Subject: Desktop laser cutter for school workshops

Hello,

We supply schools and makerspaces, and they keep asking us for a closed desktop laser cutter for plywood, acrylic, leather and card. We want to build 1,200 a year. Works cost should stay under 1,500 euros.

Their plywood and acrylic come in 600 x 300 mm sheets, up to 20 mm thick, and must be cut right to the edge. Leather pieces are up to 340 mm deep. Work on the bed can weigh 8 kg. They want at least 50 W of laser power, and a 300 mm square that comes out square within 0.3 mm.

The machine stands on a 1,200 x 800 mm bench, and everything on it must stay inside that, including whatever sticks out at the back. Shut, it may be 280 mm high at most, because there is a narrow shelf above the back of some benches. It may weigh 60 kg.

Rooms are at 15 to 25 °C, and jobs run for an hour without a break. There is one 230 V socket, good for 1 kW, and no water tap. Smoke goes into the room's existing 100 mm duct.

Pupils use it, so it has to be a Class 1 laser product to IEC 60825-1 with everything closed, and opening it must stop the beam. They should see the work while it is cut. The lid must lift with one hand, 40 N at most, open at least 60 degrees and stay there. Staff must be able to set the focus, top up any coolant and take the bed out for cleaning without tools.

We are a sheet-metal shop. There is no money for moulds or press tools, and our fitters have hand tools and no training in optics.

Regards,
Purchasing

**Design reasoning**

**Where the tube goes**

At this price, 50 W means a sealed glass CO2 tube; a metal radio-frequency tube would be shorter but costs far more. I take a 55 W tube, 55 mm in diameter and 850 mm long. It is too long and fragile to ride on the gantry, so tube and work stand still and three mirrors carry the beam.

Under the bed, the tube would need a fourth mirror to lift the beam above the work, and it would lie below the falling offcuts. Above the rear of the gantry's travel it would save depth. But the head block reaches 192 mm, the tube's holder needs 36 mm below the axis, and its water hose 60 mm above: 288 mm, over the 280 allowed. So the tube lies behind the work, on a shelf in its own bay, and the case becomes 1,030 x 670 x 250 mm. The tube sets the width. That leaves a bay to the right of the work for supplies, board and radiator, behind a steel partition.

**Moving the beam squarely**

The head runs in X on an aluminium beam, and the beam runs in Y on two guides 773 mm apart. Driving one end only is cheapest, but drag at the far end would act at 773 mm on a carriage 45 mm long, a ratio of 17, and the beam would rack. A second motor needs another driver, and one side can lose steps. I use one motor and a cross shaft with a pulley at each end. The shaft is 7.94 mm thick. With the motor's full 0.3 N·m at the far pulley it twists 300 x 700 / (79,000 x 390) = 0.007 rad between the pulleys, or 0.04 mm at the belt.

Both axes use 20-tooth pulleys and 2 mm pitch belts, so 40 mm a turn. The beam is stock bar, 28.6 x 19 mm; 10 N at mid-span bends it about 0.08 mm. The guides sit on folded 3.04 mm steel bearers. Their floor screws pass through slots with 1.5 mm of slide either way, so a fitter pushes the gantry end to end until it runs free, then tightens. That replaces machined seats.

**Mirrors that a fitter can set**

Mirrors 1 and 2 sit in milled plates, each pulled by two sprung screws against three fine thumb screws with lock nuts. Mirror 3 presses on an O-ring under three thumb screws. The tube's holders stand on nuts on threaded posts, which raise or lower each end 3.5 mm. The holders are cut from 12 mm acetal sheet, so they need no mould.

**Focus and bed**

A lifting bed would need several screws turning together. Instead the lens barrel slides 22 mm in the head and a thumb screw holds it. With the 50.8 mm lens, the focus moves from the bed's face to 22 mm above it, and the nozzle stays 5 mm above the focus. The barrel is turned, and a milled flat keeps its air fitting pointing right.

The bed is bought aluminium honeycomb in a mitred channel frame, 666 x 474 mm. It only rests on two bearers, between tabs, so it can be tilted out past the belts with the gantry parked at the rear. With 80 N in the middle, each long bar takes 40 N and bends 40 x 666³ / (48 x 69,000 x 10,100) = 0.35 mm.

**Heat and smoke**

The tube takes 16 kV x 22 mA = 350 W and gives 55 W of light, so about 300 W goes into the water. A refrigerated chiller would take bench space and money. A radiator with three fans, rated at 33 W/K, holds the water about 9 K above the room. The 1 litre tank has its filler outside the rear wall. A splash wall separates the radiator's hoses from the mains side. An axial fan blows the smoke through a spun cone into a 99 mm spigot; fresh air enters through slots in the floor at the front. The fan is open towards the work bay. The controller stops it when the lid rises, but the blades run on, so a wire finger guard covers that side. It lies under the fan's nuts, where a 45 mm screw would end 1.2 mm short of the nut's far face; the screws are 50 mm long.

**The lid**

The window is 4 mm acrylic, which stops this wavelength. It hangs on eight M4 studs in 7 mm holes, so it can grow. The lid weighs about 5 kg, with its centre of mass about 215 mm from the hinge: 49 x 215 / 480 = 22 N at the front edge, before any help. One friction gas strut on the left saves the cost of a second, but it would twist the lid, so a closed square tube is welded across the rear. Two coded magnetic switches watch the lid on separate circuits. One sits with the water-flow switch in the laser supply's protection loop; the other gates the trigger. The tube cover is held by screws, but without switches the laser could still fire with it off, beside a live 16 kV tube. So it has two of the same switches, under the front lip of the tube shelf, with their magnets on tabs inside the cover. Each is in series with one of the lid's. A lip on the sill stands behind the finger notch.

**Making it without moulds**

Case, lid, covers and shelves are laser-cut, folded and powder-coated DC01 steel, nearly all 1.52 mm, so one gauge feeds most of the nest. An extruded frame with panels would add parts and fitting time. Bearers and brackets that hold threads or motors are 3.04 mm. The head tray is 2.28 mm aluminium because it moves. Head, mirror plates and belt clamps are milled from stock bar. The spigot is spun. Tube, optics, guides, motors, belts, pumps, fans, supplies and touchscreen are bought.

**Order of assembly**

1. Press in nuts and standoffs; weld and coat the case.
2. Fit the bearers loosely, then feet, inlet, board, radiator, supplies, tank, fan with its guard, and pumps; lay in the bed.
3. Fit guides, cross shaft, Y motor and Y belts.
4. Build the gantry on the bench with its belt and cable chain, set it on its carriages, slide the bearers until it runs free, then fit the floor chain and clamp the Y belts.
5. Fit mirror 1 and clamp the tube; stick on the tube cover's switches; connect hoses and leads; fill, and bleed at the pump.
6. Fit covers, panel, lid and strut, then the window. Test earth and interlocks.
7. Align and lock the mirrors, firing only with everything shut.

**Check against the brief**

- Sheet 600 x 300 mm, leather 340 mm deep: met in Y, not shown in X. Travel is 604.5 x 379.6 mm between stops, and homing may take 3 mm of each. That leaves about 0.7 mm beyond each end of a 600 mm sheet, so it must be laid down with care. The sheet's own tolerance can use that up: the X stops must move apart, and the bed needs a stop for the sheet.
- Thickness 20 mm: it fits, with the focus reaching 22 mm above the bed. But 55 W usually cuts only about 10 mm in one pass, so cutting right through is likely missed. Several passes are to be tested and the buyer asked whether they will do; if not, it takes a tube of about 100 W, which is longer than the bench is wide, so the thickness or the bench would have to change.
- Work of 8 kg: the frame holds it; the honeycomb's sag between the bars is to be tested.
- Laser 50 W: not shown. The rating is 55 W, but warm water, mirrors and lens take some of it. Measure it hot under the nozzle, and if it falls short, choose a longer tube and widen the case for it.
- Square within 0.3 mm: to be tested.
- Bench 1,200 x 800 mm: met in width, 1,032 mm over the screw heads; missed in depth, 721 mm over the spigot plus at least 100 mm for the duct's own bend, 821 mm. The spigot must become an elbow that turns the duct sideways within the 130 mm behind the case; its way past the filler and its drag on the fan have to be worked out. Height 280 mm: met, 250 mm.
- Mass 60 kg: met, 50 kg estimated.
- One socket, 1 kW, no tap: met, 600 W with a closed water loop.
- One-hour jobs at 25 °C: likely missed. The water settles near 34 °C, and glass tubes are usually rated for about 30 °C at most. That needs a radiator of 300 / 5 = 60 W/K, and the tube's output at the final temperature must be measured.
- Duct 100 mm: met in size, 99 mm spigot. The fan's flow against the room's duct has to be worked out.
- Class 1: to be tested. Beam stop on opening: lid and tube cover have it, through two switches each, to be tested.
- View of the work: met, through a 674 x 286 mm window.
- Lid: met, 22 N and 75 degrees. It holds from roughly 20 degrees up; below that it sinks on to its bumpers.
- Focus, topping up and bed without tools: met. There is no focus gauge, but a 5 mm offcut under the nozzle sets the height. A dry loop must also be bled at the pump, with the lid up.
- 1,200 a year without moulds or press tools: met by the choice of processes. Fitting time is to be tested, and so is mirror alignment by fitters without optics training.
- Cost: not costed. Parts and hours must be priced against the 1,500 euros before release. The glass tube, single Y motor, single strut, common gauge and stock bar serve it.

Some weak spots stay open. Mirror 1 has a fixed height on the welded shelf, so the beam may meet it about 1.5 mm off centre; its 18 mm window still passes the beam. The air hose at the head and the high-voltage lead have little room and must be laid in the widest bends that fit; if these are tighter than the makers allow, the route must change. The hose from tank to pump passes about 2 mm from the tips of the fan's lower screws, so it must be tied to the return hose beside it, which holds it clear. The lid's rims land on the bumpers with their edges, so the bumpers need a cycle test.

**Open points**

Not yet in the model below, and each holds up its release:

- the duct's elbow
- the larger radiator
- the wider X travel and the sheet's stop

design.py (build123d, millimetres) builds the pieces and their assembly, and ends with product, the parts list, where each made piece names the folder of its shop programs. Its other words: bodies: what moves as one, the first standing still; joins: how the copies of a body hold; joints: a tree, each at 0 in the pose drawn; stops: copies that meet at the end of a range; loops: pins that close a linkage; couples: gears, screws, belts and cables; cables: drawn only; order: each copy with the way it comes from, and how far; show: about six seconds of the product at work; carries: the load of its use; yearly: how many are made in a year; spec: the ratings, loads, sizes and flows of such a product. Part 1 of 3:

FILE: design.py
"""Desktop CO2 laser cutter, 55 W, 600 x 375 mm."""
from functools import cache
from math import asin, atan2, copysign, cos, degrees, pi, radians, sin, sqrt, tan

from build123d import *


# Case
W, D, H, FOOT = 1030, 670, 250, 10
T, T_TRAY, T_HEAVY = 1.52, 2.28, 3.04  # 16, 13 and 11 gauge
FLOOR = FOOT + T
SLOPE, KINK_Y, NOSE_R, REAR_R = 4, 540, 15, 5
NOSE_Z = H - KINK_Y * tan(radians(SLOPE))
DECK = Pos(0, 0, NOSE_Z) * Rot(SLOPE, 0, 0)  # the sloping top: x across, y up the slope
MARGIN, GAP, SILL_Z = 35, 1, 184
LID_X0, LID_X1, LID_Y, LID_RIM, LID_OPEN = MARGIN + GAP, 845, 480, 26.5, 75
MID = (LID_X0 + LID_X1) / 2
WINDOW, WINDOW_Y, WINDOW_R, WINDOW_LAP, PANE = (674, 286), 250, 12, (14, 38), 4
NOTCH_W, NOTCH_H = 38, 10
PANEL_X, PANEL_TAB = LID_X1 + GAP, (25, 21)
WALL_X = PANEL_X + T  # the partition's face in the work bay
JAMB_X = MARGIN - T
SCREEN, SCREEN_AT, BUTTON_AT = (84, 154), (918, 318), (952, 123)
COVER_Y, COVER_Z = 585, 150
HINGE_Y, HINGE_Z = LID_Y + 2, -1
STIFFENER, STIFFENER_WALL, STIFFENER_X, STIFFENER_Y = 19.05, 1.5, (LID_X0 + 3.5, LID_X1 - 3.5), 454
JAMB_END, JAMB_H, HOOK_X = 36, 46, W - MARGIN - 6
STRUT_LID, STRUT_CASE, STRUT_X, STRUT_TUBE, STRUT_TRAVEL = (412, -11), (265, -59), 50, 130, 80  # mirror 2 passes under its lower pin
STRUT_SEAT, STRUT_THREAD, CASE_BLOCK_H = STRUT_X - 4, 11, 22.225
SILL_Y, SILL_LIP = 34, 12
LEDGE_Y, LEDGE_Z, LEFT_LEDGE, RIGHT_LEDGE = 548, 85, (175, 373), (592, 786)
BED_X, BED_Y, BED_Z, BED_FRAME, BED_WALL, CELL = (124, 790), (66, 540), 70, (25.4, 19.05), 1.6, 10
BED_BASE = BED_Z + BED_WALL - BED_FRAME[0]
FAN_AT, FAN_D, SPIGOT_D, SPIGOT_L = (452, 72), 115, 99, 48  # spigot for a 100 mm duct
SPLASH_X, SPLASH_Y, SPLASH_Z = 966, 435, 170
HOSE_D, HOSE_R = 12, 25  # silicone water hose of 8 bore, and its least bend

# Guides and drives: MGN12 rails, NEMA 17 motors, GT2 belts on 20 teeth
RAIL_PITCH, CARRIAGE, CARRIAGE_H, CARRIAGE_HOLES = 25, (45.4, 27), 13, 20
NEMA_HOLES, NEMA_PILOT, NEMA_SHAFT = 31, 22, 24
BELT_R, BELT_T, BELT_W, BELT_BITE, MM_PER_DEG = 6.1, 0.65, 6, 0.15, 40 / 360  # over the pulley's teeth, and the belt's back
BELT_PITCH, GROOVE_W, GROOVE_DEPTH, GROOVES = 2, 1.191, 0.8, 14  # for the GT2 teeth in a clamp
BLOCK, CLAMP_L, CLAMP_OFF = 15.875, 28, 8  # belt clamps and spacers are 5/8 in thick
BEAM_W, BEAM_H, BEAM_TOP, BEAM_X = 28.575, 19.05, 132, (40, 841)
BEAM_Z, TRAY_Z = BEAM_TOP - BEAM_H, BEAM_TOP + CARRIAGE_H
BEARER_Z = BEAM_Z - CARRIAGE_H
BELT_DROP = BLOCK + BELT_R + BELT_BITE
Y_RAIL_X, Y_RAIL, Y_STOPS, WEB_X = 827, (109.5, 539.5), (112, 537), 814.5
SHAFT_Y, SHAFT_Z, SHAFT_D, SHAFT_X = 45, BEAM_Z - BELT_DROP, 7.938, (64, WALL_X + T - NEMA_SHAFT - 0.5)
Y_IDLER, IDLER_L, IDLER_SPACER = 545, 10.4, 12
Y_BELT_X = WEB_X - IDLER_SPACER - IDLER_L / 2
HUB_SCREW, SHAFT_FLAT = 7.5, SHAFT_D / 2 - 0.4
X_RAIL, X_MOTOR, X_IDLER = (130, 830), 99, 829
X_BELT_Y, X_BELT_Z = -(BEAM_W + IDLER_L) / 2, TRAY_Z - BELT_DROP
MOTOR_Y, PLATFORM_Z, PLATFORM_X = -BEAM_W / 2 - BLOCK, 151, (45, 120.5)
SPACER_X, SPACER_L, SPACER_HOLES, REBATE = 62, 32, 20, (3.5, BELT_T - BELT_BITE)

# Beam path
RAY_Z, RAY_X, RAY_Y, TUBE_Y = 175, 88, -46, 624
TUBE_D, TUBE_X, HOLDERS_X, HOLDER_T, HOLDER_HOLES, HOLDER_EAR = 55, (135, 985), (300, 800), 12, 68, 24
HOLDER_GAP, HOLDER_RING = 1, 72
SHELF_Y, SHELF_Z = 565, PLATFORM_Z - BLOCK
MIRROR_D, MIRROR_T, MOUNT, MOUNT_T, MOUNT_LIP = 20.5, 3, 38.1, 9.525, 1.5
MOUNT_BACK, MOUNT_FOOT, MOUNT_BORES, MOUNT_THREAD = MOUNT_T - MOUNT_LIP, -29, (18, 21, 22), 6.5  # window, seat, M22 x 1
MOUNT_WALL, MOUNT_SLIDE = (-MOUNT_BACK - 3 - T_HEAVY, -MOUNT_BACK - 3), 4
SPRING_D, SPRING_WIRE, SPRING_L, SPRING_FREE = 6.4, 0.8, 7, 9.5
ADJUSTERS, ADJUSTER_PITCH, ADJUSTER_L, PULL_SCREWS = [(-14, 14), (-14, -14), (14, -14)], 0.5, 10, [(-15, 0), (0, -15)]

# Head, about the axis of its barrel
GANTRY_Y, HEAD_X = 268, 278
HEAD_W, HEAD_H, HEAD_ENDS, HEAD_BORE, HEAD_HOLES = 28.575, 44.45, (-19, 16), 11, 21
HEAD_Z = TRAY_Z + T_TRAY
HEAD_MOUTH, HEAD_ROOM, HEAD_THREAD, CAP_THREAD = 16, 13.2, 8, 6
SEAT, SEAT_D, SEAT_DEPTH, CAP_HOLES = 2, 20.8, 3.2, [(-16, 0), (8, 10.5), (8, -10.5)]
TRAY_X, TRAY_Y, TRAY_LIP, CARRIAGE_X, CLAMP_X = (-24, 92), (-22, 92), 12, 10, 33
CAMERA_AT, CAMERA_COVER, POST_L, HOSE_AT, HOSE_HOLE = (60, -4), (20, 88), 25, (36, -4), 12
COVER_POSTS = [(x, y) for x in (26, 82) for y in (-13, 7)]
BARREL_D, BARREL_ENDS, LENS_D, LENS_T, FOCAL = 22, (-33, 16), 15.5, 2, 50.8
LENS_Z, FOCUS = BED_Z + 3 + FOCAL, (-3, 19)  # set for 3 mm sheet; reaches 22 mm on the bed, and 80 mm with the bed lifted out
LOCK_Z, LOCK_FLAT, GUIDE_FRONT = 133.5, 0.8, -19
NOZZLE_TIP, AIR_Z, AIR_FLAT = -46.8, -20.5, (1.2, 12.7)

# Cable chains, pitch 20: one along the gantry, and one on the floor by the left wall
LINK, LINK_H, LINK_W, CHAIN_R, LINKS, LYING = 20, 15, 20, 20, 34, 14
CHAIN_START, CHAIN_PIN, CHAIN_TRAY_Z, CHAIN_FOOT = Vector(200, 28, 123.5), 22, 115.5, 17
Y_CHAIN_DROP, Y_LINKS = 8, 15
Y_CHAIN_START = Vector(21, 310, FLOOR + Y_CHAIN_DROP)

# Frames that the pieces stand in
GANTRY = Pos(0, GANTRY_Y, 0)
HEAD = GANTRY * Pos(HEAD_X, RAY_Y, 0)
BARREL = HEAD * Pos(0, 0, LENS_Z + LENS_T / 2)
MIRROR_1, MIRROR_2 = Pos(RAY_X, TUBE_Y, RAY_Z) * Rot(0, 0, -45), Pos(RAY_X, RAY_Y, RAY_Z) * Rot(0, 0, 45)
MOUNTS = [MIRROR_1, GANTRY * MIRROR_2]
SLANT = Pos(0, 0, RAY_Z) * Rot(0, 45, 0)  # the face of mirror 3
CHAIN_FIXED, Y_CHAIN_FIXED = GANTRY * Pos(CHAIN_START), Pos(Y_CHAIN_START) * Rot(0, 0, -90)


def both(x):
    """A place in the work bay and its mirror image, left one first."""
    return sorted([x, 2 * MID - x])


def grid(at, dx, dy=0):
    return [(at[0] + i * dx / 2, at[1] + j * dy / 2) for i in ((-1, 1) if dx else (0,)) for j in ((-1, 1) if dy else (0,))]


def about(points, at):
    return [(x - at[0], y - at[1]) for x, y in points]


def rail_holes(length):
    count = int(length - 10) // RAIL_PITCH + 1
    return [(i - (count - 1) / 2) * RAIL_PITCH for i in range(count)]


def span(ends):
    return ends[1] - ends[0]


def middle(ends):
    return sum(ends) / 2


# Fixing points
FEET = grid((W / 2, D / 2), W - 52, D - 30)
BOARD_AT, BOARD, BOARD_T, BOARD_POST = (918, 112), (120, 76), 1.6, 10
PLUGS = {name: (x, y) for y, names in ((30, ["24 V", "Exhaust", "Air pump", "Water pump", "Radiator", "Light"]),
                                       (-31, ["Y motor", "X motor", "Screen", "Laser", "X home", "Y home"])) for name, x in zip(names, range(-40, 41, 16))}
PLUGS |= {name: (52, y) for name, y in zip(["Lid 1", "Flow", "Button", "Thermistor"], range(-15, 16, 10))} | {"Lid 2": (32, 21), "Cover 1": (32, 11), "Cover 2": (32, 1)}
SIGNAL_PLUGS = ["Laser", "Lid 1", "Lid 2", "Cover 1", "Cover 2", "Flow", "Button", "Thermistor"]  # JST PH: none fits the XH sockets, which carry 24 V
BOARD_HOLES = grid(BOARD_AT, BOARD[0] - 10, BOARD[1] - 10)
SUPPLY_AT, HV_AT, EARTH_AT = (912, 245), (908, 448), [(945, 615), (945, 585)]
BONDED, DECK_BONDS, COVER_BOND = ["Lid-1", "Hinge rail-1", "Right panel-1", "Tube cover-1"], [(820, 425, -T), (810, 498, -2 * T), (930, 440, -T)], (880, 200)
SUPPLY_HOLES, HV_HOLES = grid(SUPPLY_AT, 0, 78), grid(HV_AT, 60, 170)
RADIATOR_AT, INLET_AT, SWITCH_AT, DATA_AT = (250, 106), (935, 50), (935, 100), (880, 50)
FAN_HOLES, RADIATOR_HOLES, INLET_HOLES = grid(FAN_AT, 105, 105), grid(RADIATOR_AT, 375, 105), grid(INLET_AT, 40)
LEDGE_HOLES = [p for ends in (LEFT_LEDGE, RIGHT_LEDGE) for p in grid((middle(ends), 70), 160)]
PUMP_AT, WATER_PUMP_AT, FLOW_AT = (285, 595), (638, 615), (760, 578)
PUMP_HOLES, WATER_PUMP_HOLES, FLOW_HOLES = grid(PUMP_AT, 40), grid(WATER_PUMP_AT, 50), grid(FLOW_AT, 34)
TANK_AT, TANK, FILLER_Z, FILLER_D = (105, 620), (134, 76, 114), 110, 20
TANK_HOLES, FILLER_AT = grid(TANK_AT, 100), (TANK_AT[0], FILLER_Z)
COVER_HOLES = [(x, 160) for x in (80, 370, 660, 950)]
HOLDER_POSTS = [p for x in HOLDERS_X for p in grid((x, TUBE_Y), 0, HOLDER_HOLES)]
PANEL_HOLES = [(y, -35) for y in (90, 430)]
HINGE_STUDS, LID_STUDS = ([(MID + side * x, -10) for side in (-1, 1) for x in row] for row in ((390, 350, 120), (370, 110)))
SCREEN_STUDS = grid(SCREEN_AT, 84, 170)
WINDOW_STUDS = [p for pitch in (220, 660) for p in grid((MID, WINDOW_Y), pitch, WINDOW[1] + 2 * WINDOW_LAP[1] - 20)]
LID_SENSORS, COVER_SENSORS, TAB_Y = both(780), both(700), COVER_Y + 13.5  # the tabs hold the cover's magnets 3.5 from its sensors
PORT_D, WALL_PORT, SHELF_PORTS = 25, (600, 32), [(735, 587), (825, 587), (905, 587), (1005, 587), (1005, 622)]  # hoses and leads
X_RAIL_HOLES = [middle(X_RAIL) + x for x in rail_holes(span(X_RAIL))]
Y_RAIL_HOLES = [middle(Y_RAIL) + y for y in rail_holes(span(Y_RAIL))][::4]
BEARER_HOLES = [(x, y) for x in both(831) for y in range(135, 514, 126)]
Y_CARRIAGE_HOLES = [p for x in both(Y_RAIL_X) for p in grid((x, 0), CARRIAGE_HOLES, CARRIAGE_HOLES)]
Y_CLAMP_HOLES = [p for x in both(Y_BELT_X - CLAMP_OFF) for p in grid((x, 0), 0, SPACER_HOLES)]
X_CARRIAGE_HOLES = grid((CARRIAGE_X, -RAY_Y), CARRIAGE_HOLES, CARRIAGE_HOLES)
X_CLAMP_HOLES = grid((CLAMP_X, X_BELT_Y - CLAMP_OFF - RAY_Y), SPACER_HOLES)
CAMERA_HOLES = grid(CAMERA_AT, 22)
BEAM_FRONT_HOLES, BEAM_END_HOLES = grid((SPACER_X, BEAM_Z + BEAM_H / 2), SPACER_HOLES), grid((0, BEAM_Z + BEAM_H / 2), 8)
CHAIN_TRAY_HOLES = [(x, 125) for x in (165, 477, 765)]
CHAIN_FOOT_HOLES, ARM_HOLES = grid((-CHAIN_FOOT, 0), 0, 8), grid((both(Y_RAIL_X)[0], 0), 8)
X_MOTOR_HOLES = grid((X_MOTOR, X_BELT_Z), NEMA_HOLES, NEMA_HOLES)[1:]  # the three that a key reaches on the built gantry
BEARING_HOLES = grid((SHAFT_Y, SHAFT_Z), 37)
X_SENSOR, Y_SENSOR = (PLATFORM_X[1] - 18, -42), (Y_STOPS[1] - CARRIAGE[0] / 2 + BEAM_W / 2 + 18, BEAM_Z + 5)  # faces 1 from tray and beam at the stops
SHAFT_FLATS = [(x - 4.5, x + 4.5) for x in (*both(Y_BELT_X - HUB_SCREW), SHAFT_X[1] - 4.5)]
MOUNT_HOLES = grid((MOUNT_FOOT, 0), 0, SPACER_HOLES)
BEAM_TAPS = [("z", 3, BEAM_TOP, -8, [(x, 0) for x in X_RAIL_HOLES] + ARM_HOLES), ("y", 4, -BEAM_W / 2, 9, BEAM_FRONT_HOLES + [(X_IDLER, X_BELT_Z)]),
             ("y", 3, BEAM_W / 2, -6, CHAIN_TRAY_HOLES), ("x", 3, BEAM_X[1], -7, BEAM_END_HOLES)]  # axis, thread, face, depth, places
BUMPERS = [(x, 24) for x in both(LID_X1 - 3)]
SHAFT_RELIEF = (8, 7)  # in the beam, for the end of the X motor's shaft
STRUT_BLOCKS = {"lid": (LID_X0 + T, (41.275, BLOCK), (STIFFENER_Y - STIFFENER / 2 - STRUT_LID[0] - 41.275 / 2, 0)),  # welded face, section, its middle from the pin
                "case": (T, (BLOCK, CASE_BLOCK_H), (0, -JAMB_H - STRUT_CASE[1] - CASE_BLOCK_H / 2))}

# Features
CUT = Mode.SUBTRACT
PITCH, RUN_OUT = {3: 0.5, 4: 0.7, 5: 0.8}, 0.6  # the tap drill goes 0.6 d beyond a blind thread
WAYS = {"x": Vector(1, 0, 0), "y": Vector(0, 1, 0), "z": Vector(0, 0, 1)}
PLANES = {"x": Plane.YZ, "y": Plane.XZ, "z": Plane.XY}


def spot(axis, at, level):
    """The point `at` of the plane across an axis: (y, z), (x, z) or (x, y)."""
    return PLANES[axis].from_local_coords(at) + WAYS[axis] * level


def block(x, y, z, mode=Mode.ADD):
    add(Pos(min(x), min(y), min(z)) * Solid.make_box(*(abs(span(e)) for e in (x, y, z))), mode=mode)


def rods(axis, d, a, b, points=((0, 0),), mode=Mode.ADD):
    add([Solid.make_cylinder(d / 2, abs(b - a), Plane(spot(axis, p, min(a, b)), z_dir=WAYS[axis])) for p in points], mode=mode)


def holes(axis, d, a, b, points=((0, 0),)):
    rods(axis, d, a, b, points, CUT)


def blind_threads(axis, d, face, depth, points):
    holes(axis, d, face, face + depth, points)
    holes(axis, d - PITCH[d], face, face + depth + copysign(RUN_OUT * d, depth), points)


def prism(axis, face, a, b, mode=Mode.ADD):
    add(Solid.extrude(Pos(WAYS[axis] * a) * PLANES[axis].location * face, WAYS[axis] * (b - a)), mode=mode)


def outline(points, radii=()):
    """A polygon, with the corners that `radii` lists as (point, radius) rounded."""
    face = Face(Wire.make_polygon(points))
    for point, radius in radii:
        face = face.fillet_2d(radius, [face.vertices().sort_by_distance(point)[0]])
    return face


def strip(points, t=T, radii=None):
    """The section of a bent sheet. The metal lies left of `points`; inner radii are one thickness unless given."""
    near = [Vector(p) for p in points]
    normals = [(q - p).normalized().rotate(Axis.Z, 90) for p, q in zip(near, near[1:])]
    far = [p + (m + n) * t / (1 + m.dot(n)) for p, m, n in zip(near, normals[:1] + normals, normals + normals[-1:])]
    corners = []
    for i in range(1, len(near) - 1):
        r, left = (radii or {}).get(i, t), normals[i - 1].cross(normals[i]).Z > 0
        corners += [(near[i], r + t * left), (far[i], r + t * (not left))]
    return outline(near + far[::-1], corners)


def fold(axis, points, a, b, t=T, radii=None):
    prism(axis, strip(points, t, radii), a, b)


def turned(points):
    """Revolves a half section, given as (radius, z), about z."""
    add(Solid.revolve(Plane.XZ.location * outline(points), 360, Axis.Z))


def on_deck(point):
    """A (y, z) point of the sloping top in the case's own y and z."""
    return tuple((DECK * Pos(0, *point)).position)[1:]


def side_view(points):
    return [tuple(p.position)[:2] for p in points]


# ---- Case: its outer seams are welded and ground
CASE_LINE = [(D, FOOT), (D, H), (KINK_Y, H), (0, NOSE_Z), (0, FOOT)]
CASE_RADII = {1: REAR_R - T, 2: NOSE_R - T, 3: NOSE_R - T}


def case_inside():
    nose_z, kink_y = NOSE_Z - T / cos(radians(SLOPE)) + T * tan(radians(SLOPE)), KINK_Y + T * tan(radians(SLOPE / 2))
    points = [(D - T, FOOT), (D - T, H - T), (kink_y, H - T), (T, nose_z), (T, FOOT)]
    return outline(points, [(points[i], r) for i, r in CASE_RADII.items()])


def make_pan():
    with BuildPart() as pan:
        fold("y", [(0, H), (0, FOOT), (W, FOOT), (W, H)], T, D - T)
        prism("x", case_inside(), 0, W, Mode.INTERSECT)
        holes("z", 5.4, FOOT, FLOOR, FEET)
        holes("z", 4.5, FOOT, FLOOR, HV_HOLES + TANK_HOLES)
        holes("z", 4.2, FOOT, FLOOR, BOARD_HOLES)
        holes("z", 4, FOOT, FLOOR, EARTH_AT)
        holes("z", 3.4, FOOT, FLOOR, SUPPLY_HOLES + side_view(Y_CHAIN_FIXED * Pos(p) for p in CHAIN_FOOT_HOLES))
        holes("x", 4.5, W - T, W, RADIATOR_HOLES)
        with BuildSketch(Plane.YZ.offset(W)):  # the radiator draws room air in, which leaves at the rear and through the floor
            with Locations(RADIATOR_AT), GridLocations(12, 0, 30, 1):
                SlotOverall(112, 8, rotation=90)
            with Locations((600, 72)), GridLocations(12, 0, 9, 1):
                SlotOverall(94, 8, rotation=90)
        extrude(amount=-T, mode=CUT)
        with BuildSketch(Plane.XY.offset(FOOT)):
            with Locations((MID, 40)), GridLocations(12, 0, 36, 1):  # air inlets in front of the beam's reach
                SlotOverall(36, 8, rotation=90)
            with Locations(*grid((1000, D / 2), 0, 290)), GridLocations(0, 12, 1, 22):  # outlets and drains under the radiator and its hoses
                SlotOverall(36, 8)
            with Locations(*BEARER_HOLES):  # the bearers slide until the gantry runs free from end to end
                SlotCenterToCenter(3, 4.5)
        extrude(amount=T, mode=CUT)
    return pan.part


def make_shell():
    with BuildPart() as shell:
        fold("x", CASE_LINE, 0, W, radii=CASE_RADII)
        tab_x, tab_y = PANEL_X + PANEL_TAB[0] - GAP, LID_Y - PANEL_TAB[1] + GAP
        with BuildSketch(Plane(DECK)):
            Polygon((MARGIN, 10), (W - MARGIN, 10), (W - MARGIN, LID_Y + GAP), (tab_x, LID_Y + GAP), (tab_x, tab_y),
                    (PANEL_X, tab_y), (PANEL_X, HINGE_Y + 2), (MARGIN, HINGE_Y + 2), align=None)
        extrude(amount=5, both=True, mode=CUT)
        block((MARGIN, W - MARGIN), (0, 20), (SILL_Z, H), CUT)
        block((MARGIN, W - MARGIN), (COVER_Y, D), (COVER_Z, H), CUT)
        holes("y", 4.5, D - T, D, FAN_HOLES + LEDGE_HOLES)
        holes("y", 3.4, D - T, D, INLET_HOLES)
        holes("y", FILLER_D + 1, D - T, D, [FILLER_AT])
        with BuildSketch(Plane.XZ.offset(-D)):  # rear wall
            with Locations(FAN_AT):  # a finger guard over the fan's whole outlet
                with GridLocations(12.5, 0, 9, 1):
                    Rectangle(10.5, FAN_D)
                Circle(FAN_D / 2, mode=Mode.INTERSECT)
            with Locations((998, 72)), GridLocations(12, 0, 4, 1):
                SlotOverall(94, 8, rotation=90)
            for at, size in ((INLET_AT, (27.5, 31.5)), (SWITCH_AT, (19.2, 12.9)), (DATA_AT, (15, 17))):
                with Locations(at):  # fused IEC 60320 C14 inlet, rocker switch, RJ45 coupler
                    Rectangle(*size)
        extrude(amount=T, mode=CUT)
    return shell.part

def make_partition():
    with BuildPart() as wall:
        prism("x", case_inside(), WALL_X, WALL_X + T)
        block((0, W), (0, D), (0, FLOOR), CUT)
        block((0, W), (SHELF_Y, D), (SHELF_Z - T, H), CUT)
        prism("x", outline([on_deck(p) for p in ((0, -5), (LID_Y - 20, -5), (LID_Y - 20, 0), (0, 0))]), 0, W, CUT)
        block((0, W), (0, 22), (SILL_Z, H), CUT)
        holes("x", 5.4, 0, W, [on_deck(p) for p in PANEL_HOLES])
        holes("x", NEMA_PILOT + 0.5, 0, W, [(SHAFT_Y, SHAFT_Z)])
        holes("x", 3.4, 0, W, grid((SHAFT_Y, SHAFT_Z), NEMA_HOLES, NEMA_HOLES))
        holes("x", PORT_D, 0, W, [WALL_PORT])
        with BuildSketch(Plane.YZ.offset(WALL_X)):
            with Locations((488, 121)):
                SlotOverall(20, 5, rotation=90)
        extrude(amount=T, mode=CUT)
    return wall.part

def make_shelf():  # floor and front wall of the tube bay
    with BuildPart() as shelf:
        fold("x", [(COVER_Y + 7, H - T), (SHELF_Y, H - T), (SHELF_Y, SHELF_Z - T), (D - T, SHELF_Z - T), (D - T, 169)], T, W - T)
        for x in HOLDERS_X:
            block((x - HOLDER_T, x + HOLDER_T), (COVER_Y, D), (H - 2 * T, H), CUT)
        holes("y", 20, SHELF_Y, SHELF_Y + T, [(RAY_X, RAY_Z)])
        holes("y", 5.4, D - 2 * T, D, COVER_HOLES)
        holes("z", 5.4, SHELF_Z - T, SHELF_Z, HOLDER_POSTS + side_view(MIRROR_1 * Pos(p) for p in MOUNT_HOLES))
        holes("z", PORT_D, SHELF_Z - T, SHELF_Z, SHELF_PORTS)
        holes("z", 10, SHELF_Z - T, SHELF_Z, [(980, 645)])  # drains behind the splash wall
    return shelf.part


def make_splash_wall():  # parts the radiator's hoses from the supplies and the mains wires
    with BuildPart() as wall:
        fold("y", [(SPLASH_X, SPLASH_Z), (SPLASH_X, FLOOR), (SPLASH_X + 14, FLOOR)], SPLASH_Y, D - T)
        block((0, W), (SHELF_Y, D), (SHELF_Z - T, H), CUT)
    return wall.part


def make_sill():  # its lip shuts the finger notch and the seam off from the beam
    with BuildPart() as sill:
        fold("x", [(SILL_Y, SILL_Z + SILL_LIP), (SILL_Y, SILL_Z), (T, SILL_Z), (T, SILL_Z - 20)], T, WALL_X)
        for ends in ((0, LID_X0 + 14), (LID_X1 - 14, W)):
            block(ends, (SILL_Y - 3, D), (0, H), CUT)
    return sill.part


def make_jamb():  # the left one carries the strut, the right one the panel
    with BuildPart() as jamb:
        fold("y", [(0, -JAMB_H), (0, -T), (-22, -T)], JAMB_END, LID_Y - JAMB_END)
    return jamb.part


def make_strut_block(on):  # about the strut's pin: between rim and stiffener of the lid, or between wall and jamb of the case
    face, size, centre = STRUT_BLOCKS[on]
    with BuildPart() as seat:
        prism("x", Pos(centre) * Face.make_rect(*size), face, STRUT_SEAT)
        blind_threads("x", 5, STRUT_SEAT, -STRUT_THREAD, [(0, 0)])
    return seat.part


def make_hinge_rail():
    with BuildPart() as rail:
        fold("x", [(HINGE_Y + 24, -T), (HINGE_Y + 2, -T), (HINGE_Y + 2, -24)], LID_X0, LID_X1)
        holes("y", 4.5, HINGE_Y, HINGE_Y + 5, HINGE_STUDS)
    return rail.part


SKIRT = NOSE_Z - SILL_Z - GAP
SKIRT_END = (-SKIRT * sin(radians(SLOPE)), -SKIRT * cos(radians(SLOPE)))


def rim(x, inward, end, depth):
    """Folds the edge of lid or panel down, behind a relief at the nose."""
    block((x, x + inward * 2 * T), (17, LID_Y), (-depth, 0), CUT)
    fold("y", [(x + inward * 6, 0), (x, 0), (x, -depth)][::inward], 18.5, end)


def make_lid():
    with BuildPart() as lid:
        fold("x", [(LID_Y, -22), (LID_Y, 0), (0, 0), SKIRT_END], LID_X0, LID_X1, radii={2: NOSE_R - T})
        rim(LID_X0, 1, LID_Y - 4.5, LID_RIM)
        rim(LID_X1, -1, LID_Y - 4.5, LID_RIM)
        holes("x", 5.5, 0, MID, [STRUT_LID])
        holes("y", 4.5, LID_Y - T, LID_Y, LID_STUDS)
        with BuildSketch():
            with Locations((MID, WINDOW_Y)):
                RectangleRounded(*WINDOW, WINDOW_R)
        extrude(amount=-T, mode=CUT)
        notch_r = (NOTCH_W ** 2 / 4 + NOTCH_H ** 2) / (2 * NOTCH_H)
        with BuildSketch(Plane(Rot(-SLOPE, 0, 0) * Plane.XZ.location)):
            with Locations((MID, NOTCH_H - SKIRT - notch_r)):
                Circle(notch_r)
        extrude(amount=-T, mode=CUT)
    return lid.part


def make_lid_stiffener():  # keeps the lid from twisting on its one strut
    with BuildPart() as tube:
        with BuildSketch(Plane.YZ.offset(STIFFENER_X[0])):
            RectangleRounded(STIFFENER, STIFFENER, 2 * STIFFENER_WALL)
            RectangleRounded(STIFFENER - 2 * STIFFENER_WALL, STIFFENER - 2 * STIFFENER_WALL, STIFFENER_WALL, mode=CUT)
        extrude(amount=span(STIFFENER_X))
    return tube.part


def make_window():  # its holes leave it room to grow on the studs
    with BuildPart() as window:
        with BuildSketch():
            RectangleRounded(*(size + 2 * lap for size, lap in zip(WINDOW, WINDOW_LAP)), WINDOW_R)
        extrude(amount=-PANE)
        holes("z", 7, -PANE, 0, about(WINDOW_STUDS, (MID, WINDOW_Y)))
    return window.part


def make_panel():
    with BuildPart() as panel:
        fold("x", [(LID_Y, 0), (0, 0), SKIRT_END], PANEL_X, W - MARGIN - GAP, radii={1: NOSE_R - T})
        rim(PANEL_X, 1, LID_Y - PANEL_TAB[1], 43)
        block((PANEL_X, PANEL_X + PANEL_TAB[0]), (LID_Y - PANEL_TAB[1], LID_Y), (-T, 0), CUT)
        block((PANEL_X, WALL_X), (PANEL_HOLES[0][0] + 15, PANEL_HOLES[1][0] - 15), (-43, -16), CUT)
        block((PANEL_X, WALL_X), (17, PANEL_HOLES[0][0] - 15), (-43, -16), CUT)
        holes("x", 4.5, PANEL_X, WALL_X, PANEL_HOLES)
        holes("z", 19.2, -T, 0, [BUTTON_AT])
        with BuildSketch():
            with Locations(SCREEN_AT):
                RectangleRounded(*SCREEN, 1)
        extrude(amount=-T, mode=CUT)
    return panel.part


def make_panel_hook():  # holds the panel's right edge down when it is slid home
    with BuildPart() as hook:
        toe = -2 * T - 0.5
        prism("x", outline([(-14, -T), (-1, -T), (-1, toe), (6, toe), (8, toe - 1.5), (8, -10), (-14, -10)]), 0, T_HEAVY)
    return hook.part


def make_tube_cover():
    with BuildPart() as cover:
        fold("x", [(D, COVER_Z + GAP), (D, H), (COVER_Y + GAP, H)], LID_X0, W - LID_X0, radii={1: REAR_R - T})
        holes("y", 4.5, D - T, D, COVER_HOLES)
    return cover.part


def make_magnet_tab():  # hangs a magnet from the tube cover, behind the lip of the shelf
    with BuildPart() as tab:
        fold("x", [(TAB_Y + 14, H - T), (TAB_Y, H - T), (TAB_Y, H - T - 11.5)], -13, 13)
    return tab.part


def make_fan_plate():
    with BuildPart() as plate:
        with BuildSketch():
            RectangleRounded(122, 122, 6)
            Circle(FAN_D / 2, mode=CUT)
        extrude(amount=T)
        holes("z", 4.5, 0, T, about(FAN_HOLES, FAN_AT))
    return plate.part


def make_tube(outer, inner, length):
    with BuildPart() as tube:
        rods("z", outer, 0, length)
        holes("z", inner, 0, length)
    return tube.part


SPIGOT_MOUTH, SPIGOT_R = 90, 2 * T
SPIGOT_INSIDE = [(SPIGOT_D / 2 - T, 0), (SPIGOT_D / 2 - T, 25), (FAN_D / 2, SPIGOT_L - 6), (FAN_D / 2, SPIGOT_L)]


def make_spigot():  # its cone gathers the fan's outlet into the duct
    with BuildPart() as spigot:
        section = strip([*SPIGOT_INSIDE[::-1], (0, 0)], radii=dict.fromkeys((1, 2, 3), SPIGOT_R))
        add(Solid.revolve(Plane.XZ.location * section, 360, Axis.Z))
        holes("z", SPIGOT_MOUTH, -T, SPIGOT_R)
    return spigot.part


def make_ledge(ends, screws, port=None):
    with BuildPart() as ledge:
        fold("x", [(D - T, 61), (D - T, LEDGE_Z), (LEDGE_Y, LEDGE_Z), (LEDGE_Y, LEDGE_Z - 12)], *ends)
        holes("y", 5.4, D - 2 * T, D, LEDGE_HOLES)
        holes("z", 4.5, LEDGE_Z - T, LEDGE_Z, screws)
        if port:
            holes("z", 18, LEDGE_Z - T, LEDGE_Z, [port])
    return ledge.part


def make_pump_ledge():
    return make_ledge(LEFT_LEDGE, PUMP_HOLES)


def make_tank_ledge():
    return make_ledge(RIGHT_LEDGE, WATER_PUMP_HOLES + FLOW_HOLES, WATER_PUMP_AT)


def make_bed_bearer():  # lies outside the work area and carries two corners of the bed, between its ear and its end tabs
    half, top, relief = span(BED_Y) / 2 + T, BED_BASE + 10, BED_BASE - 2 * T - 2
    with BuildPart() as bearer:
        fold("y", [(22, BED_BASE), (0, BED_BASE), (0, FLOOR), (22, FLOOR)], 8 - half, half - 8)
        fold("x", [(half, top), (half, BED_BASE), (-half, BED_BASE), (-half, top)], 10, 22)
        block((0, 22), (-43, 43), (relief, top), CUT)
        block((0, T), (-40, 40), (relief, top))
    return bearer.part


def make_frame_bar(length):
    """A side of the bed's frame: a mitred channel along x, open toward +z."""
    high, deep = BED_FRAME
    with BuildPart() as bar:
        prism("y", outline([(-length / 2, 0), (length / 2, 0), (length / 2 - deep, deep), (deep - length / 2, deep)]), -high / 2, high / 2)
        block((-length, length), (BED_WALL - high / 2, high / 2 - BED_WALL), (BED_WALL, deep), CUT)
    return bar.part


def make_long_bed_bar():
    return make_frame_bar(span(BED_X))


def make_short_bed_bar():
    return make_frame_bar(span(BED_Y))


# ---- Y axis
def make_right_bearer():
    """A channel under the rail, screwed to the floor; the ears of its web carry shaft and idler and stop the carriage."""
    web = (WEB_X, WEB_X + T_HEAVY)
    with BuildPart() as bearer:
        fold("y", [(840, BEARER_Z), (WEB_X, BEARER_Z), (WEB_X, FLOOR), (840, FLOOR)], Y_STOPS[0] + 3, Y_STOPS[1] - 3, T_HEAVY)
        block(web, (16, SHELF_Y), (FLOOR + 2 * T_HEAVY + 2, BEARER_Z - 2 * T_HEAVY - 2))
        for ends in ((16, Y_STOPS[0]), (Y_STOPS[1], SHELF_Y)):
            block(web, ends, (60, BEAM_Z - 2))
        holes("z", 3, BEARER_Z - T_HEAVY, BEARER_Z, [(Y_RAIL_X, y) for y in Y_RAIL_HOLES])
        holes("x", 5.4, *web, BEARING_HOLES)
        holes("z", 5.4, FLOOR, FLOOR + T_HEAVY, BEARER_HOLES)
        with BuildSketch(Plane.YZ.offset(WEB_X)):
            with Locations((Y_IDLER, SHAFT_Z)):
                SlotCenterToCenter(5, 4.5)  # tensions the belt
            with Locations((SHAFT_Y, SHAFT_Z + 15)):
                SlotCenterToCenter(30, 21, rotation=90)  # the coupling reaches into it
        extrude(amount=T_HEAVY, mode=CUT)
    return bearer.part


def make_left_bearer():  # its rear ear holds the home sensor behind the beam
    web = (2 * MID - WEB_X - T_HEAVY, 2 * MID - WEB_X)
    with BuildPart() as bearer:
        add(make_right_bearer().mirror(Plane.YZ.offset(MID)))
        block(web, (Y_STOPS[1], SHELF_Y), (BEARER_Z, Y_SENSOR[1] + 6))
        holes("x", 3, *web, [Y_SENSOR])
    return bearer.part


def make_cross_shaft():
    with BuildPart() as shaft:
        rods("x", SHAFT_D, *SHAFT_X)
        for ends in SHAFT_FLATS:
            block(ends, (SHAFT_FLAT, SHAFT_D), (-SHAFT_D, SHAFT_D), CUT)
    return shaft.part


def make_belt_clamp():  # the belt's two ends meet in the rebate
    half, deep = REBATE
    with BuildPart() as clamp:
        block((-CLAMP_L / 2, CLAMP_L / 2), (half - BLOCK, half), (-BLOCK, 0))
        block((-CLAMP_L, CLAMP_L), (-half, half), (-BLOCK, deep - BLOCK), CUT)
        holes("z", 3.4, -BLOCK, 0, grid((0, -CLAMP_OFF), SPACER_HOLES))
    return clamp.part


def make_clamp_blank():
    with BuildPart() as plate:
        with BuildSketch():
            with Locations((0, -5)):
                RectangleRounded(CLAMP_L + 2, 17, 2)
        extrude(amount=-T_HEAVY)
        holes("z", 3, -T_HEAVY, 0, grid((0, -CLAMP_OFF), SPACER_HOLES))
    return plate.part


def make_clamp_plate():  # takes seven teeth of each end of the belt
    with BuildPart() as plate:
        add(make_clamp_blank())
        with BuildSketch(), GridLocations(BELT_PITCH, 0, GROOVES, 1):
            SlotCenterToCenter(2 * REBATE[0], GROOVE_W, rotation=90)
        extrude(amount=-GROOVE_DEPTH, mode=CUT)
    return plate.part


# ---- Gantry, about the centre line of its rail
def make_beam():
    with BuildPart() as beam:
        block(BEAM_X, (-BEAM_W / 2, BEAM_W / 2), (BEAM_Z, BEAM_TOP))
        holes("z", 3.4, BEAM_Z, BEAM_TOP, Y_CARRIAGE_HOLES + Y_CLAMP_HOLES)
        holes("y", SHAFT_RELIEF[0], -BEAM_W / 2, SHAFT_RELIEF[1] - BEAM_W / 2, [(X_MOTOR, X_BELT_Z)])
        for row in BEAM_TAPS:
            blind_threads(*row)
    return beam.part


def make_spacer():
    with BuildPart() as spacer:
        block((-SPACER_L / 2, SPACER_L / 2), (-BEAM_H / 2, BEAM_H / 2), (0, BLOCK))
        holes("z", 4.5, 0, BLOCK, grid((0, 0), SPACER_HOLES))
    return spacer.part


def make_motor_bracket():  # its top carries mirror 2 and stops the head
    face = (MOTOR_Y - T_HEAVY, MOTOR_Y)
    with BuildPart() as bracket:
        fold("x", [(MOTOR_Y, X_BELT_Z - 21), (MOTOR_Y, PLATFORM_Z), (-88, PLATFORM_Z)], *PLATFORM_X, T_HEAVY)
        block((0, X_MOTOR - 23.5), face, (0, BEAM_Z + 1), CUT)
        with BuildSketch(Plane.XZ.offset(-MOTOR_Y)):  # the NEMA 17 face slides to tension the belt
            with Locations((X_MOTOR, X_BELT_Z)):
                SlotCenterToCenter(3, NEMA_PILOT + 0.5)
            with Locations(*X_MOTOR_HOLES):
                SlotCenterToCenter(3, 3.4)
        extrude(amount=T_HEAVY, mode=CUT)
        holes("y", 4.5, *face, BEAM_FRONT_HOLES)
        holes("z", 5.4, PLATFORM_Z - T_HEAVY, PLATFORM_Z, side_view(MIRROR_2 * Pos(p) for p in MOUNT_HOLES))
        holes("z", 3, PLATFORM_Z - T_HEAVY, PLATFORM_Z, [X_SENSOR])
    return bracket.part


def make_end_bracket():
    """Carries the outer end of the idler's bolt, and stops the head."""
    x, y = BEAM_X[1] + T_TRAY, -BEAM_W / 2 - IDLER_L - T_TRAY
    with BuildPart() as bracket:
        fold("z", [(X_IDLER - 8, y), (x, y), (x, 26)], BEAM_Z + 1, BEAM_TOP + 1, T_TRAY)
        prism("x", outline([(-19, BEAM_TOP), (26, BEAM_TOP), (26, TRAY_Z + 4), (-19, TRAY_Z + 4)], [((26, TRAY_Z + 4), 2), ((-19, TRAY_Z + 4), 2)]), BEAM_X[1], x)
        holes("x", 3.4, BEAM_X[1], x, BEAM_END_HOLES)
        holes("y", 4.5, y, y + T_TRAY, [(X_IDLER, X_BELT_Z)])
    return bracket.part


def make_chain_tray():
    with BuildPart() as tray:
        fold("x", [(BEAM_W / 2, BEAM_TOP - 1), (BEAM_W / 2, CHAIN_TRAY_Z - T), (40, CHAIN_TRAY_Z - T)], 155, 800)
        holes("y", 3.4, 0, 20, CHAIN_TRAY_HOLES)
        holes("z", 3.4, CHAIN_TRAY_Z - T, CHAIN_TRAY_Z, [(CHAIN_START.X + x, CHAIN_START.Y + y) for x, y in CHAIN_FOOT_HOLES])
    return tray.part


def make_chain_arm():  # hangs the end of the Y chain from the beam
    leg, foot = BEAM_X[0] - 3.5, Y_CHAIN_START.Z + 2 * CHAIN_R + Y_CHAIN_DROP
    with BuildPart() as arm:
        fold("y", [(Y_CHAIN_START.X - LINK_W / 2, foot), (leg, foot), (leg, BEAM_TOP), (ARM_HOLES[1][0] + 6, BEAM_TOP)], -6.5, 6.5, T_HEAVY)
        holes("z", 3.4, foot, BEAM_TOP + T_HEAVY, ARM_HOLES + [(Y_CHAIN_START.X + y, 0) for _, y in CHAIN_FOOT_HOLES])
    return arm.part


# ---- Mirror mounts 1 and 2, about the mirror's face, which looks along x
def make_mirror_bracket():  # its foot slides to centre the beam; ring and mirror come out through its wall
    wall, base, half = MOUNT_WALL[1], PLATFORM_Z - RAY_Z, 20
    with BuildPart() as bracket:
        fold("y", [(MOUNT_FOOT - 8, base), (wall, base), (wall, half)], -half, half, T_HEAVY)
        with BuildSketch(Plane.XY.offset(base)), Locations(*MOUNT_HOLES):
            SlotCenterToCenter(MOUNT_SLIDE, 4.5)
        extrude(amount=T_HEAVY, mode=CUT)
        holes("x", MOUNT_BORES[2] + 1, *MOUNT_WALL)
        holes("x", 4, *MOUNT_WALL, ADJUSTERS)
        holes("x", 3.4, *MOUNT_WALL, PULL_SCREWS)
    return bracket.part


def make_mirror_plate():  # two sprung screws pull it against the tips of three locked adjusters
    with BuildPart() as plate:
        block((-MOUNT_BACK, MOUNT_LIP), (-MOUNT / 2, MOUNT / 2), (-MOUNT / 2, MOUNT / 2))
        for d, end in zip(MOUNT_BORES, (MOUNT_LIP, 0, MOUNT_THREAD - MOUNT_BACK)):
            holes("x", d, -MOUNT_BACK, end)
        holes("x", 3, -MOUNT_BACK, MOUNT_LIP, PULL_SCREWS)
    return plate.part

def make_spring():
    return make_tube(SPRING_D, SPRING_D - 2 * SPRING_WIRE, SPRING_L)


# ---- Tube holders, about the tube's axis. Each stands on the nuts of two threaded posts, which set the beam's height by 3.5 either way
def make_holder_blank(side):
    """The cap (1) or the saddle (-1), before it is drilled. The gap between them lets the top nuts set the liner's squeeze."""
    with BuildPart() as blank:
        with BuildSketch(Plane.YZ):
            Circle(HOLDER_RING / 2)
            RectangleRounded(HOLDER_HOLES + 12, 2 * HOLDER_EAR, 2)
            Circle(TUBE_D / 2 + 2, mode=CUT)
        extrude(amount=HOLDER_T / 2, both=True)
        split(bisect_by=Plane.XY.offset(HOLDER_GAP if side > 0 else 0), keep=Keep.TOP if side > 0 else Keep.BOTTOM)
    return blank.part


def make_holder(side):
    with BuildPart() as holder:
        add(make_holder_blank(side))
        holes("z", 4.5, 0, side * TUBE_D, grid((0, 0), 0, HOLDER_HOLES))
    return holder.part


def make_tube_saddle():
    return make_holder(-1)


def make_tube_cap():
    return make_holder(1)

# ---- Head
def make_head_tray():
    (left, right), (front, rear) = TRAY_X, TRAY_Y
    top, bend, guard = (TRAY_Z, HEAD_Z), 2 * T_TRAY, -19.5
    with BuildPart() as tray:
        prism("z", outline([(left + bend, guard + bend), (15, guard + bend), (15, front), (right, front), (right, 34), (36, 62), (20, 62),
                            (20, rear - bend), (left + bend, rear - bend)]), *top)
        fold("y", [(left, TRAY_Z + TRAY_LIP), (left, TRAY_Z), (left + 6, TRAY_Z)], guard + bend + 1, rear - bend - 1, T_TRAY)
        fold("x", [(rear - 6, TRAY_Z), (rear, TRAY_Z), (rear, TRAY_Z + TRAY_LIP)], left + bend + 1, 20, T_TRAY)
        fold("x", [(guard, RAY_Z + 12), (guard, TRAY_Z), (guard + 6, TRAY_Z)], left + bend + 1, 12, T_TRAY)
        holes("z", BARREL_D + 1, *top)
        holes("z", 3.4, *top, grid((0, 0), HEAD_HOLES, HEAD_HOLES) + X_CARRIAGE_HOLES + X_CLAMP_HOLES + CAMERA_HOLES)
        holes("z", 4.2, *top, COVER_POSTS)
        holes("z", 3.4, *top, [(CHAIN_PIN + x, CHAIN_START.Y - RAY_Y + y) for x, y in CHAIN_FOOT_HOLES])
        holes("z", 10, *top, [CAMERA_AT])
        holes("z", HOSE_HOLE, *top, [HOSE_AT])
    return tray.part


def make_head_block():
    (left, right), top, rise = HEAD_ENDS, HEAD_Z + HEAD_H, RAY_Z + SEAT * sqrt(2)
    with BuildPart() as head:
        prism("y", outline([(left, HEAD_Z), (right, HEAD_Z), (right, rise - right), (rise - top, top), (left, top)]), -HEAD_W / 2, HEAD_W / 2)
        holes("x", HEAD_BORE, left, right, [(0, RAY_Z)])
        holes("z", HEAD_BORE, HEAD_Z, top)
        holes("z", BARREL_D + 1, HEAD_Z, HEAD_Z + HEAD_ROOM)
        blind_threads("z", 3, HEAD_Z, HEAD_THREAD, grid((0, 0), HEAD_HOLES, HEAD_HOLES))
        with Locations(Plane((left, 0, RAY_Z), z_dir=(-1, 0, 0))):
            CounterSinkHole(HEAD_BORE / 2, HEAD_MOUTH / 2, 3, 90)
        with Locations(SLANT * Pos(0, 0, SEAT)):
            Hole(SEAT_D / 2, SEAT_DEPTH)
            blind_threads("z", 3, 0, -CAP_THREAD, CAP_HOLES)
    return head.part


def make_mirror_cap():
    with BuildPart() as cap:
        with BuildSketch():
            Polygon((-20.5, -4.5), (-8, -HEAD_W / 2), (13, -HEAD_W / 2), (13, HEAD_W / 2), (-8, HEAD_W / 2), (-20.5, 4.5), align=None)
            fillet(vertices(), 2)
        extrude(amount=T_HEAVY)
        holes("z", 3.4, 0, T_HEAVY, CAP_HOLES)
    return cap.part


def make_barrel_guide():
    with BuildPart() as guide:
        block((-HEAD_W / 2, HEAD_W / 2), (GUIDE_FRONT, HEAD_W / 2), (TRAY_Z - BLOCK, TRAY_Z))
        holes("z", BARREL_D, 0, TRAY_Z)
        holes("z", 3.4, 0, TRAY_Z, grid((0, 0), HEAD_HOLES, HEAD_HOLES))
        holes("y", 4, GUIDE_FRONT, 0, [(0, LOCK_Z)])
    return guide.part


BARREL_R = BARREL_D / 2 - 0.025
FLAT_Z = tuple(LOCK_Z - BARREL.position.Z - lift + tip for lift, tip in zip(FOCUS[::-1], (-2, 2)))
BARREL_STEPS = [(14, BARREL_ENDS[0], -24.5), (13, -24.5, -LENS_T), (16, -LENS_T, -0.5), (17, -0.5, BARREL_ENDS[1])]  # M14 x 1, air chamber, lens seat, M17 x 1
AIR_SEAT, LENS_RING_Z = BARREL_R - AIR_FLAT[0], 1.2


def make_barrel():  # the thumb screw's flat stops it at both ends and keeps the air fitting pointing right
    with BuildPart() as barrel:
        rods("z", 2 * BARREL_R, *BARREL_ENDS)
        chamfer(barrel.edges().filter_by(GeomType.CIRCLE), 0.4)
        for step in BARREL_STEPS:
            holes("z", *step)
        block((-BARREL_D, BARREL_D), (-BARREL_D, LOCK_FLAT - BARREL_R), FLAT_Z, CUT)
        block((AIR_SEAT, BARREL_D), (-BARREL_D, BARREL_D), (AIR_Z - AIR_FLAT[1] / 2, AIR_Z + AIR_FLAT[1] / 2), CUT)  # for the fitting's gasket
        holes("x", 5, 0, BARREL_D, [(0, AIR_Z)])
    return barrel.part


NOZZLE_TOP, NOZZLE_D = BARREL_ENDS[0] + 6.5, 18
NOZZLE_THREAD = [(6.4, NOZZLE_TOP), (7, NOZZLE_TOP - 0.6), (7, BARREL_ENDS[0] + 2), (6.2, BARREL_ENDS[0] + 2), (6.2, BARREL_ENDS[0])]  # M14 x 1
NOZZLE_BODY = [(NOZZLE_D / 2, BARREL_ENDS[0]), (NOZZLE_D / 2, BARREL_ENDS[0] - 4), (3, NOZZLE_TIP)]
NOZZLE_BORE, NOZZLE_DEPTH, JET, POINT = 7, -43, 2.5, tan(radians(31))


def make_nozzle():
    with BuildPart() as nozzle:
        throat = NOZZLE_DEPTH - (NOZZLE_BORE - JET) / 2 * POINT
        turned(NOZZLE_THREAD + NOZZLE_BODY + [(JET / 2, NOZZLE_TIP), (JET / 2, throat), (NOZZLE_BORE / 2, NOZZLE_DEPTH), (NOZZLE_BORE / 2, NOZZLE_TOP)])
    return nozzle.part


def make_camera_cover():
    top = TRAY_Z + POST_L + T
    with BuildPart() as cover:
        fold("x", [(13, top), (TRAY_Y[0], top), (TRAY_Y[0], top - 11)], *CAMERA_COVER)
        holes("z", 3.4, top - T, top, COVER_POSTS)
    return cover.part


def make_board():
    with BuildPart() as board:
        with BuildSketch():
            Rectangle(*BOARD)
        extrude(amount=BOARD_T)
        holes("z", 3.2, 0, BOARD_T, about(BOARD_HOLES, BOARD_AT))
    return board.part


# ---- Bought units, to catalogue sizes
def make_honeycomb():  # the foil is drawn 0.6 thick and without its cross rods
    (lx, ly), row = (span(BED_X) - 2 * BED_WALL, span(BED_Y) - 2 * BED_WALL), CELL * sqrt(3) / 2
    cell = Wire.make_polygon([Vector(0, (CELL - 0.6) / sqrt(3)).rotate(Axis.Z, 60 * i) for i in range(6)])
    nx, ny = int(lx / 2 - 12) // CELL, int((ly / 2 - 12) / row)
    cells = [Pos((i + j % 2 / 2) * CELL, j * row) * cell for j in range(-ny, ny + 1) for i in range(-nx, nx + 1 - j % 2)]
    return Solid.extrude(Face(Wire.make_rect(lx, ly), cells), (0, 0, BED_FRAME[0] - 2 * BED_WALL))


def rail_section(play):
    half = [(6 + play, 0), (6 + play, 4.5), (5 + play, 5.5), (6 + play, 6.5), (6 + play, 8 + play)]
    return outline(half + [(-y, z) for y, z in half[::-1]])


def make_rail(length):
    with BuildPart() as rail:
        prism("x", rail_section(0), -length / 2, length / 2)
        points = [(x, 0) for x in rail_holes(length)]
        holes("z", 3.5, 0, 8, points)
        holes("z", 6, 3.5, 8, points)
    return rail.part


def make_carriage():
    length, width = CARRIAGE
    with BuildPart() as carriage:
        block((-length / 2, length / 2), (0.5 - width / 2, width / 2 - 0.5), (3, CARRIAGE_H - 0.5))
        block((-16, 16), (-width / 2, width / 2), (3, CARRIAGE_H))
        prism("x", rail_section(0.04), -length, length, CUT)
        for end in (-length / 2, length / 2):  # the sunk screws of its end seals
            holes("x", 3, end - 0.5, end + 0.5, grid((0, 8), 19))
        holes("z", 3, CARRIAGE_H - 4, CARRIAGE_H, grid((0, 0), CARRIAGE_HOLES, CARRIAGE_HOLES))
    return carriage.part


def make_motor():
    with BuildPart() as motor:
        with BuildSketch():
            chamfer(Rectangle(42, 42).vertices(), 4)
        extrude(amount=-34)
        rods("z", NEMA_PILOT, 0, 2)
        holes("z", 3, -4.5, 0, grid((0, 0), NEMA_HOLES, NEMA_HOLES))
        holes("z", 5.1, -30, 2)
        holes("z", 20.2, -25.1, -7.9)
    return motor.part


def make_motor_shaft():
    with BuildPart() as shaft:
        rods("z", 5, -29, NEMA_SHAFT)
        rods("z", 20, -25, -8)
        block((2, 3), (-3, 3), (3, NEMA_SHAFT), CUT)
    return shaft.part


def make_pulley(bore):  # about the belt's middle, hub toward -z; drawn over its teeth
    with BuildPart() as pulley:
        turned([(bore / 2, -11.1), (8, -11.1), (8, -3.6), (BELT_R, -3.6), (BELT_R, 3.6), (8, 3.6), (8, 4.8), (bore / 2, 4.8)])
        holes("x", 3, 0, 8, [(0, -HUB_SCREW)])
    return pulley.part


def make_idler():
    with BuildPart() as idler:
        turned([(3.55, -4.5), (9, -4.5), (9, -3.6), (BELT_R, -3.6), (BELT_R, 3.6), (9, 3.6), (9, 4.5), (3.55, 4.5)])
    return idler.part


def make_idler_race():
    end = IDLER_L / 2
    with BuildPart() as race:
        turned([(2.05, -end), (4.5, -end), (4.5, -4.6), (3.5, -4.6), (3.5, 4.6), (4.5, 4.6), (4.5, end), (2.05, end)])
    return race.part


def make_belt(length):  # an open length, drawn closed and without its teeth
    with BuildPart() as belt:
        with BuildSketch():
            SlotCenterToCenter(length, 2 * (BELT_R + BELT_T))
            SlotCenterToCenter(length, 2 * BELT_R, mode=CUT)
        extrude(amount=BELT_W / 2, both=True)
    return belt.part


def make_bearing_housing():
    with BuildPart() as housing:
        with BuildSketch():
            SlotCenterToCenter(37, 11)
        extrude(amount=4)
        rods("z", 27, 0, 7.5)
        holes("z", 4.5, 0, 4, grid((0, 0), 37))
        holes("z", 13.1, 0, 7.5)
        holes("z", 18.1, 1.4, 6.1)
    return housing.part


def make_bearing_ring():
    bore = SHAFT_D / 2 + 0.01
    with BuildPart() as ring:
        turned([(bore, 0.5), (6.5, 0.5), (6.5, 1.5), (9, 1.5), (9, 6), (6.5, 6), (6.5, 12), (bore, 12)])
        holes("x", 3, 0, 7, [(0, 9.7)])
    return ring.part


def make_coupling():
    with BuildPart() as coupling:
        turned([(4, 0), (9.5, 0), (9.5, 25), (2.5, 25), (2.5, 9.5), (4, 9.5)])
        holes("x", 3, 0, 10, [(0, 4.5), (0, 19)])
    return coupling.part


def link_sides(x, outer, reach):
    """The two side plates round a link's pivot at x: outer ones with holes, or inner ones with pins."""
    for side in (-1, 1):
        a, b = (side * (LINK_W / 2 - t) for t in ((0, 1.8) if outer else (2, 3.8)))
        rods("y", LINK_H, a, b, [(x, 0)])
        block((x, x + reach), (a, b), (-LINK_H / 2, LINK_H / 2))
        rods("y", 5.2 if outer else 5, a, b if outer else side * LINK_W / 2, [(x, 0)], CUT if outer else Mode.ADD)


def make_link():
    with BuildPart() as link:
        link_sides(0, True, 11.2)
        link_sides(LINK, False, -11.2)
        for side in (-1, 1):
            block((8.8, 11.2), (side * 7, side * 9), (-LINK_H / 2, LINK_H / 2))
        block((3.5, 15.5), (-6, 6), (-LINK_H / 2, 1.5 - LINK_H / 2))
        block((8.8, 15.5), (-7, 7), (-LINK_H / 2, 1.5 - LINK_H / 2))
        block((8.8, 11.2), (-7, 7), (LINK_H / 2 - 1.5, LINK_H / 2))
    return link.part


def make_chain_end(outer, drop):
    with BuildPart() as end:
        link_sides(0, outer, -11)
        for side in (-1, 1):
            block((-11, -8.5), (side * 7, side * LINK_W / 2), (-drop, 0))
        block((-21, -8.5), (-LINK_W / 2, LINK_W / 2), (-drop, 2.5 - drop))
        holes("z", 3.4, -drop, 2.5 - drop, CHAIN_FOOT_HOLES)
    return end.part
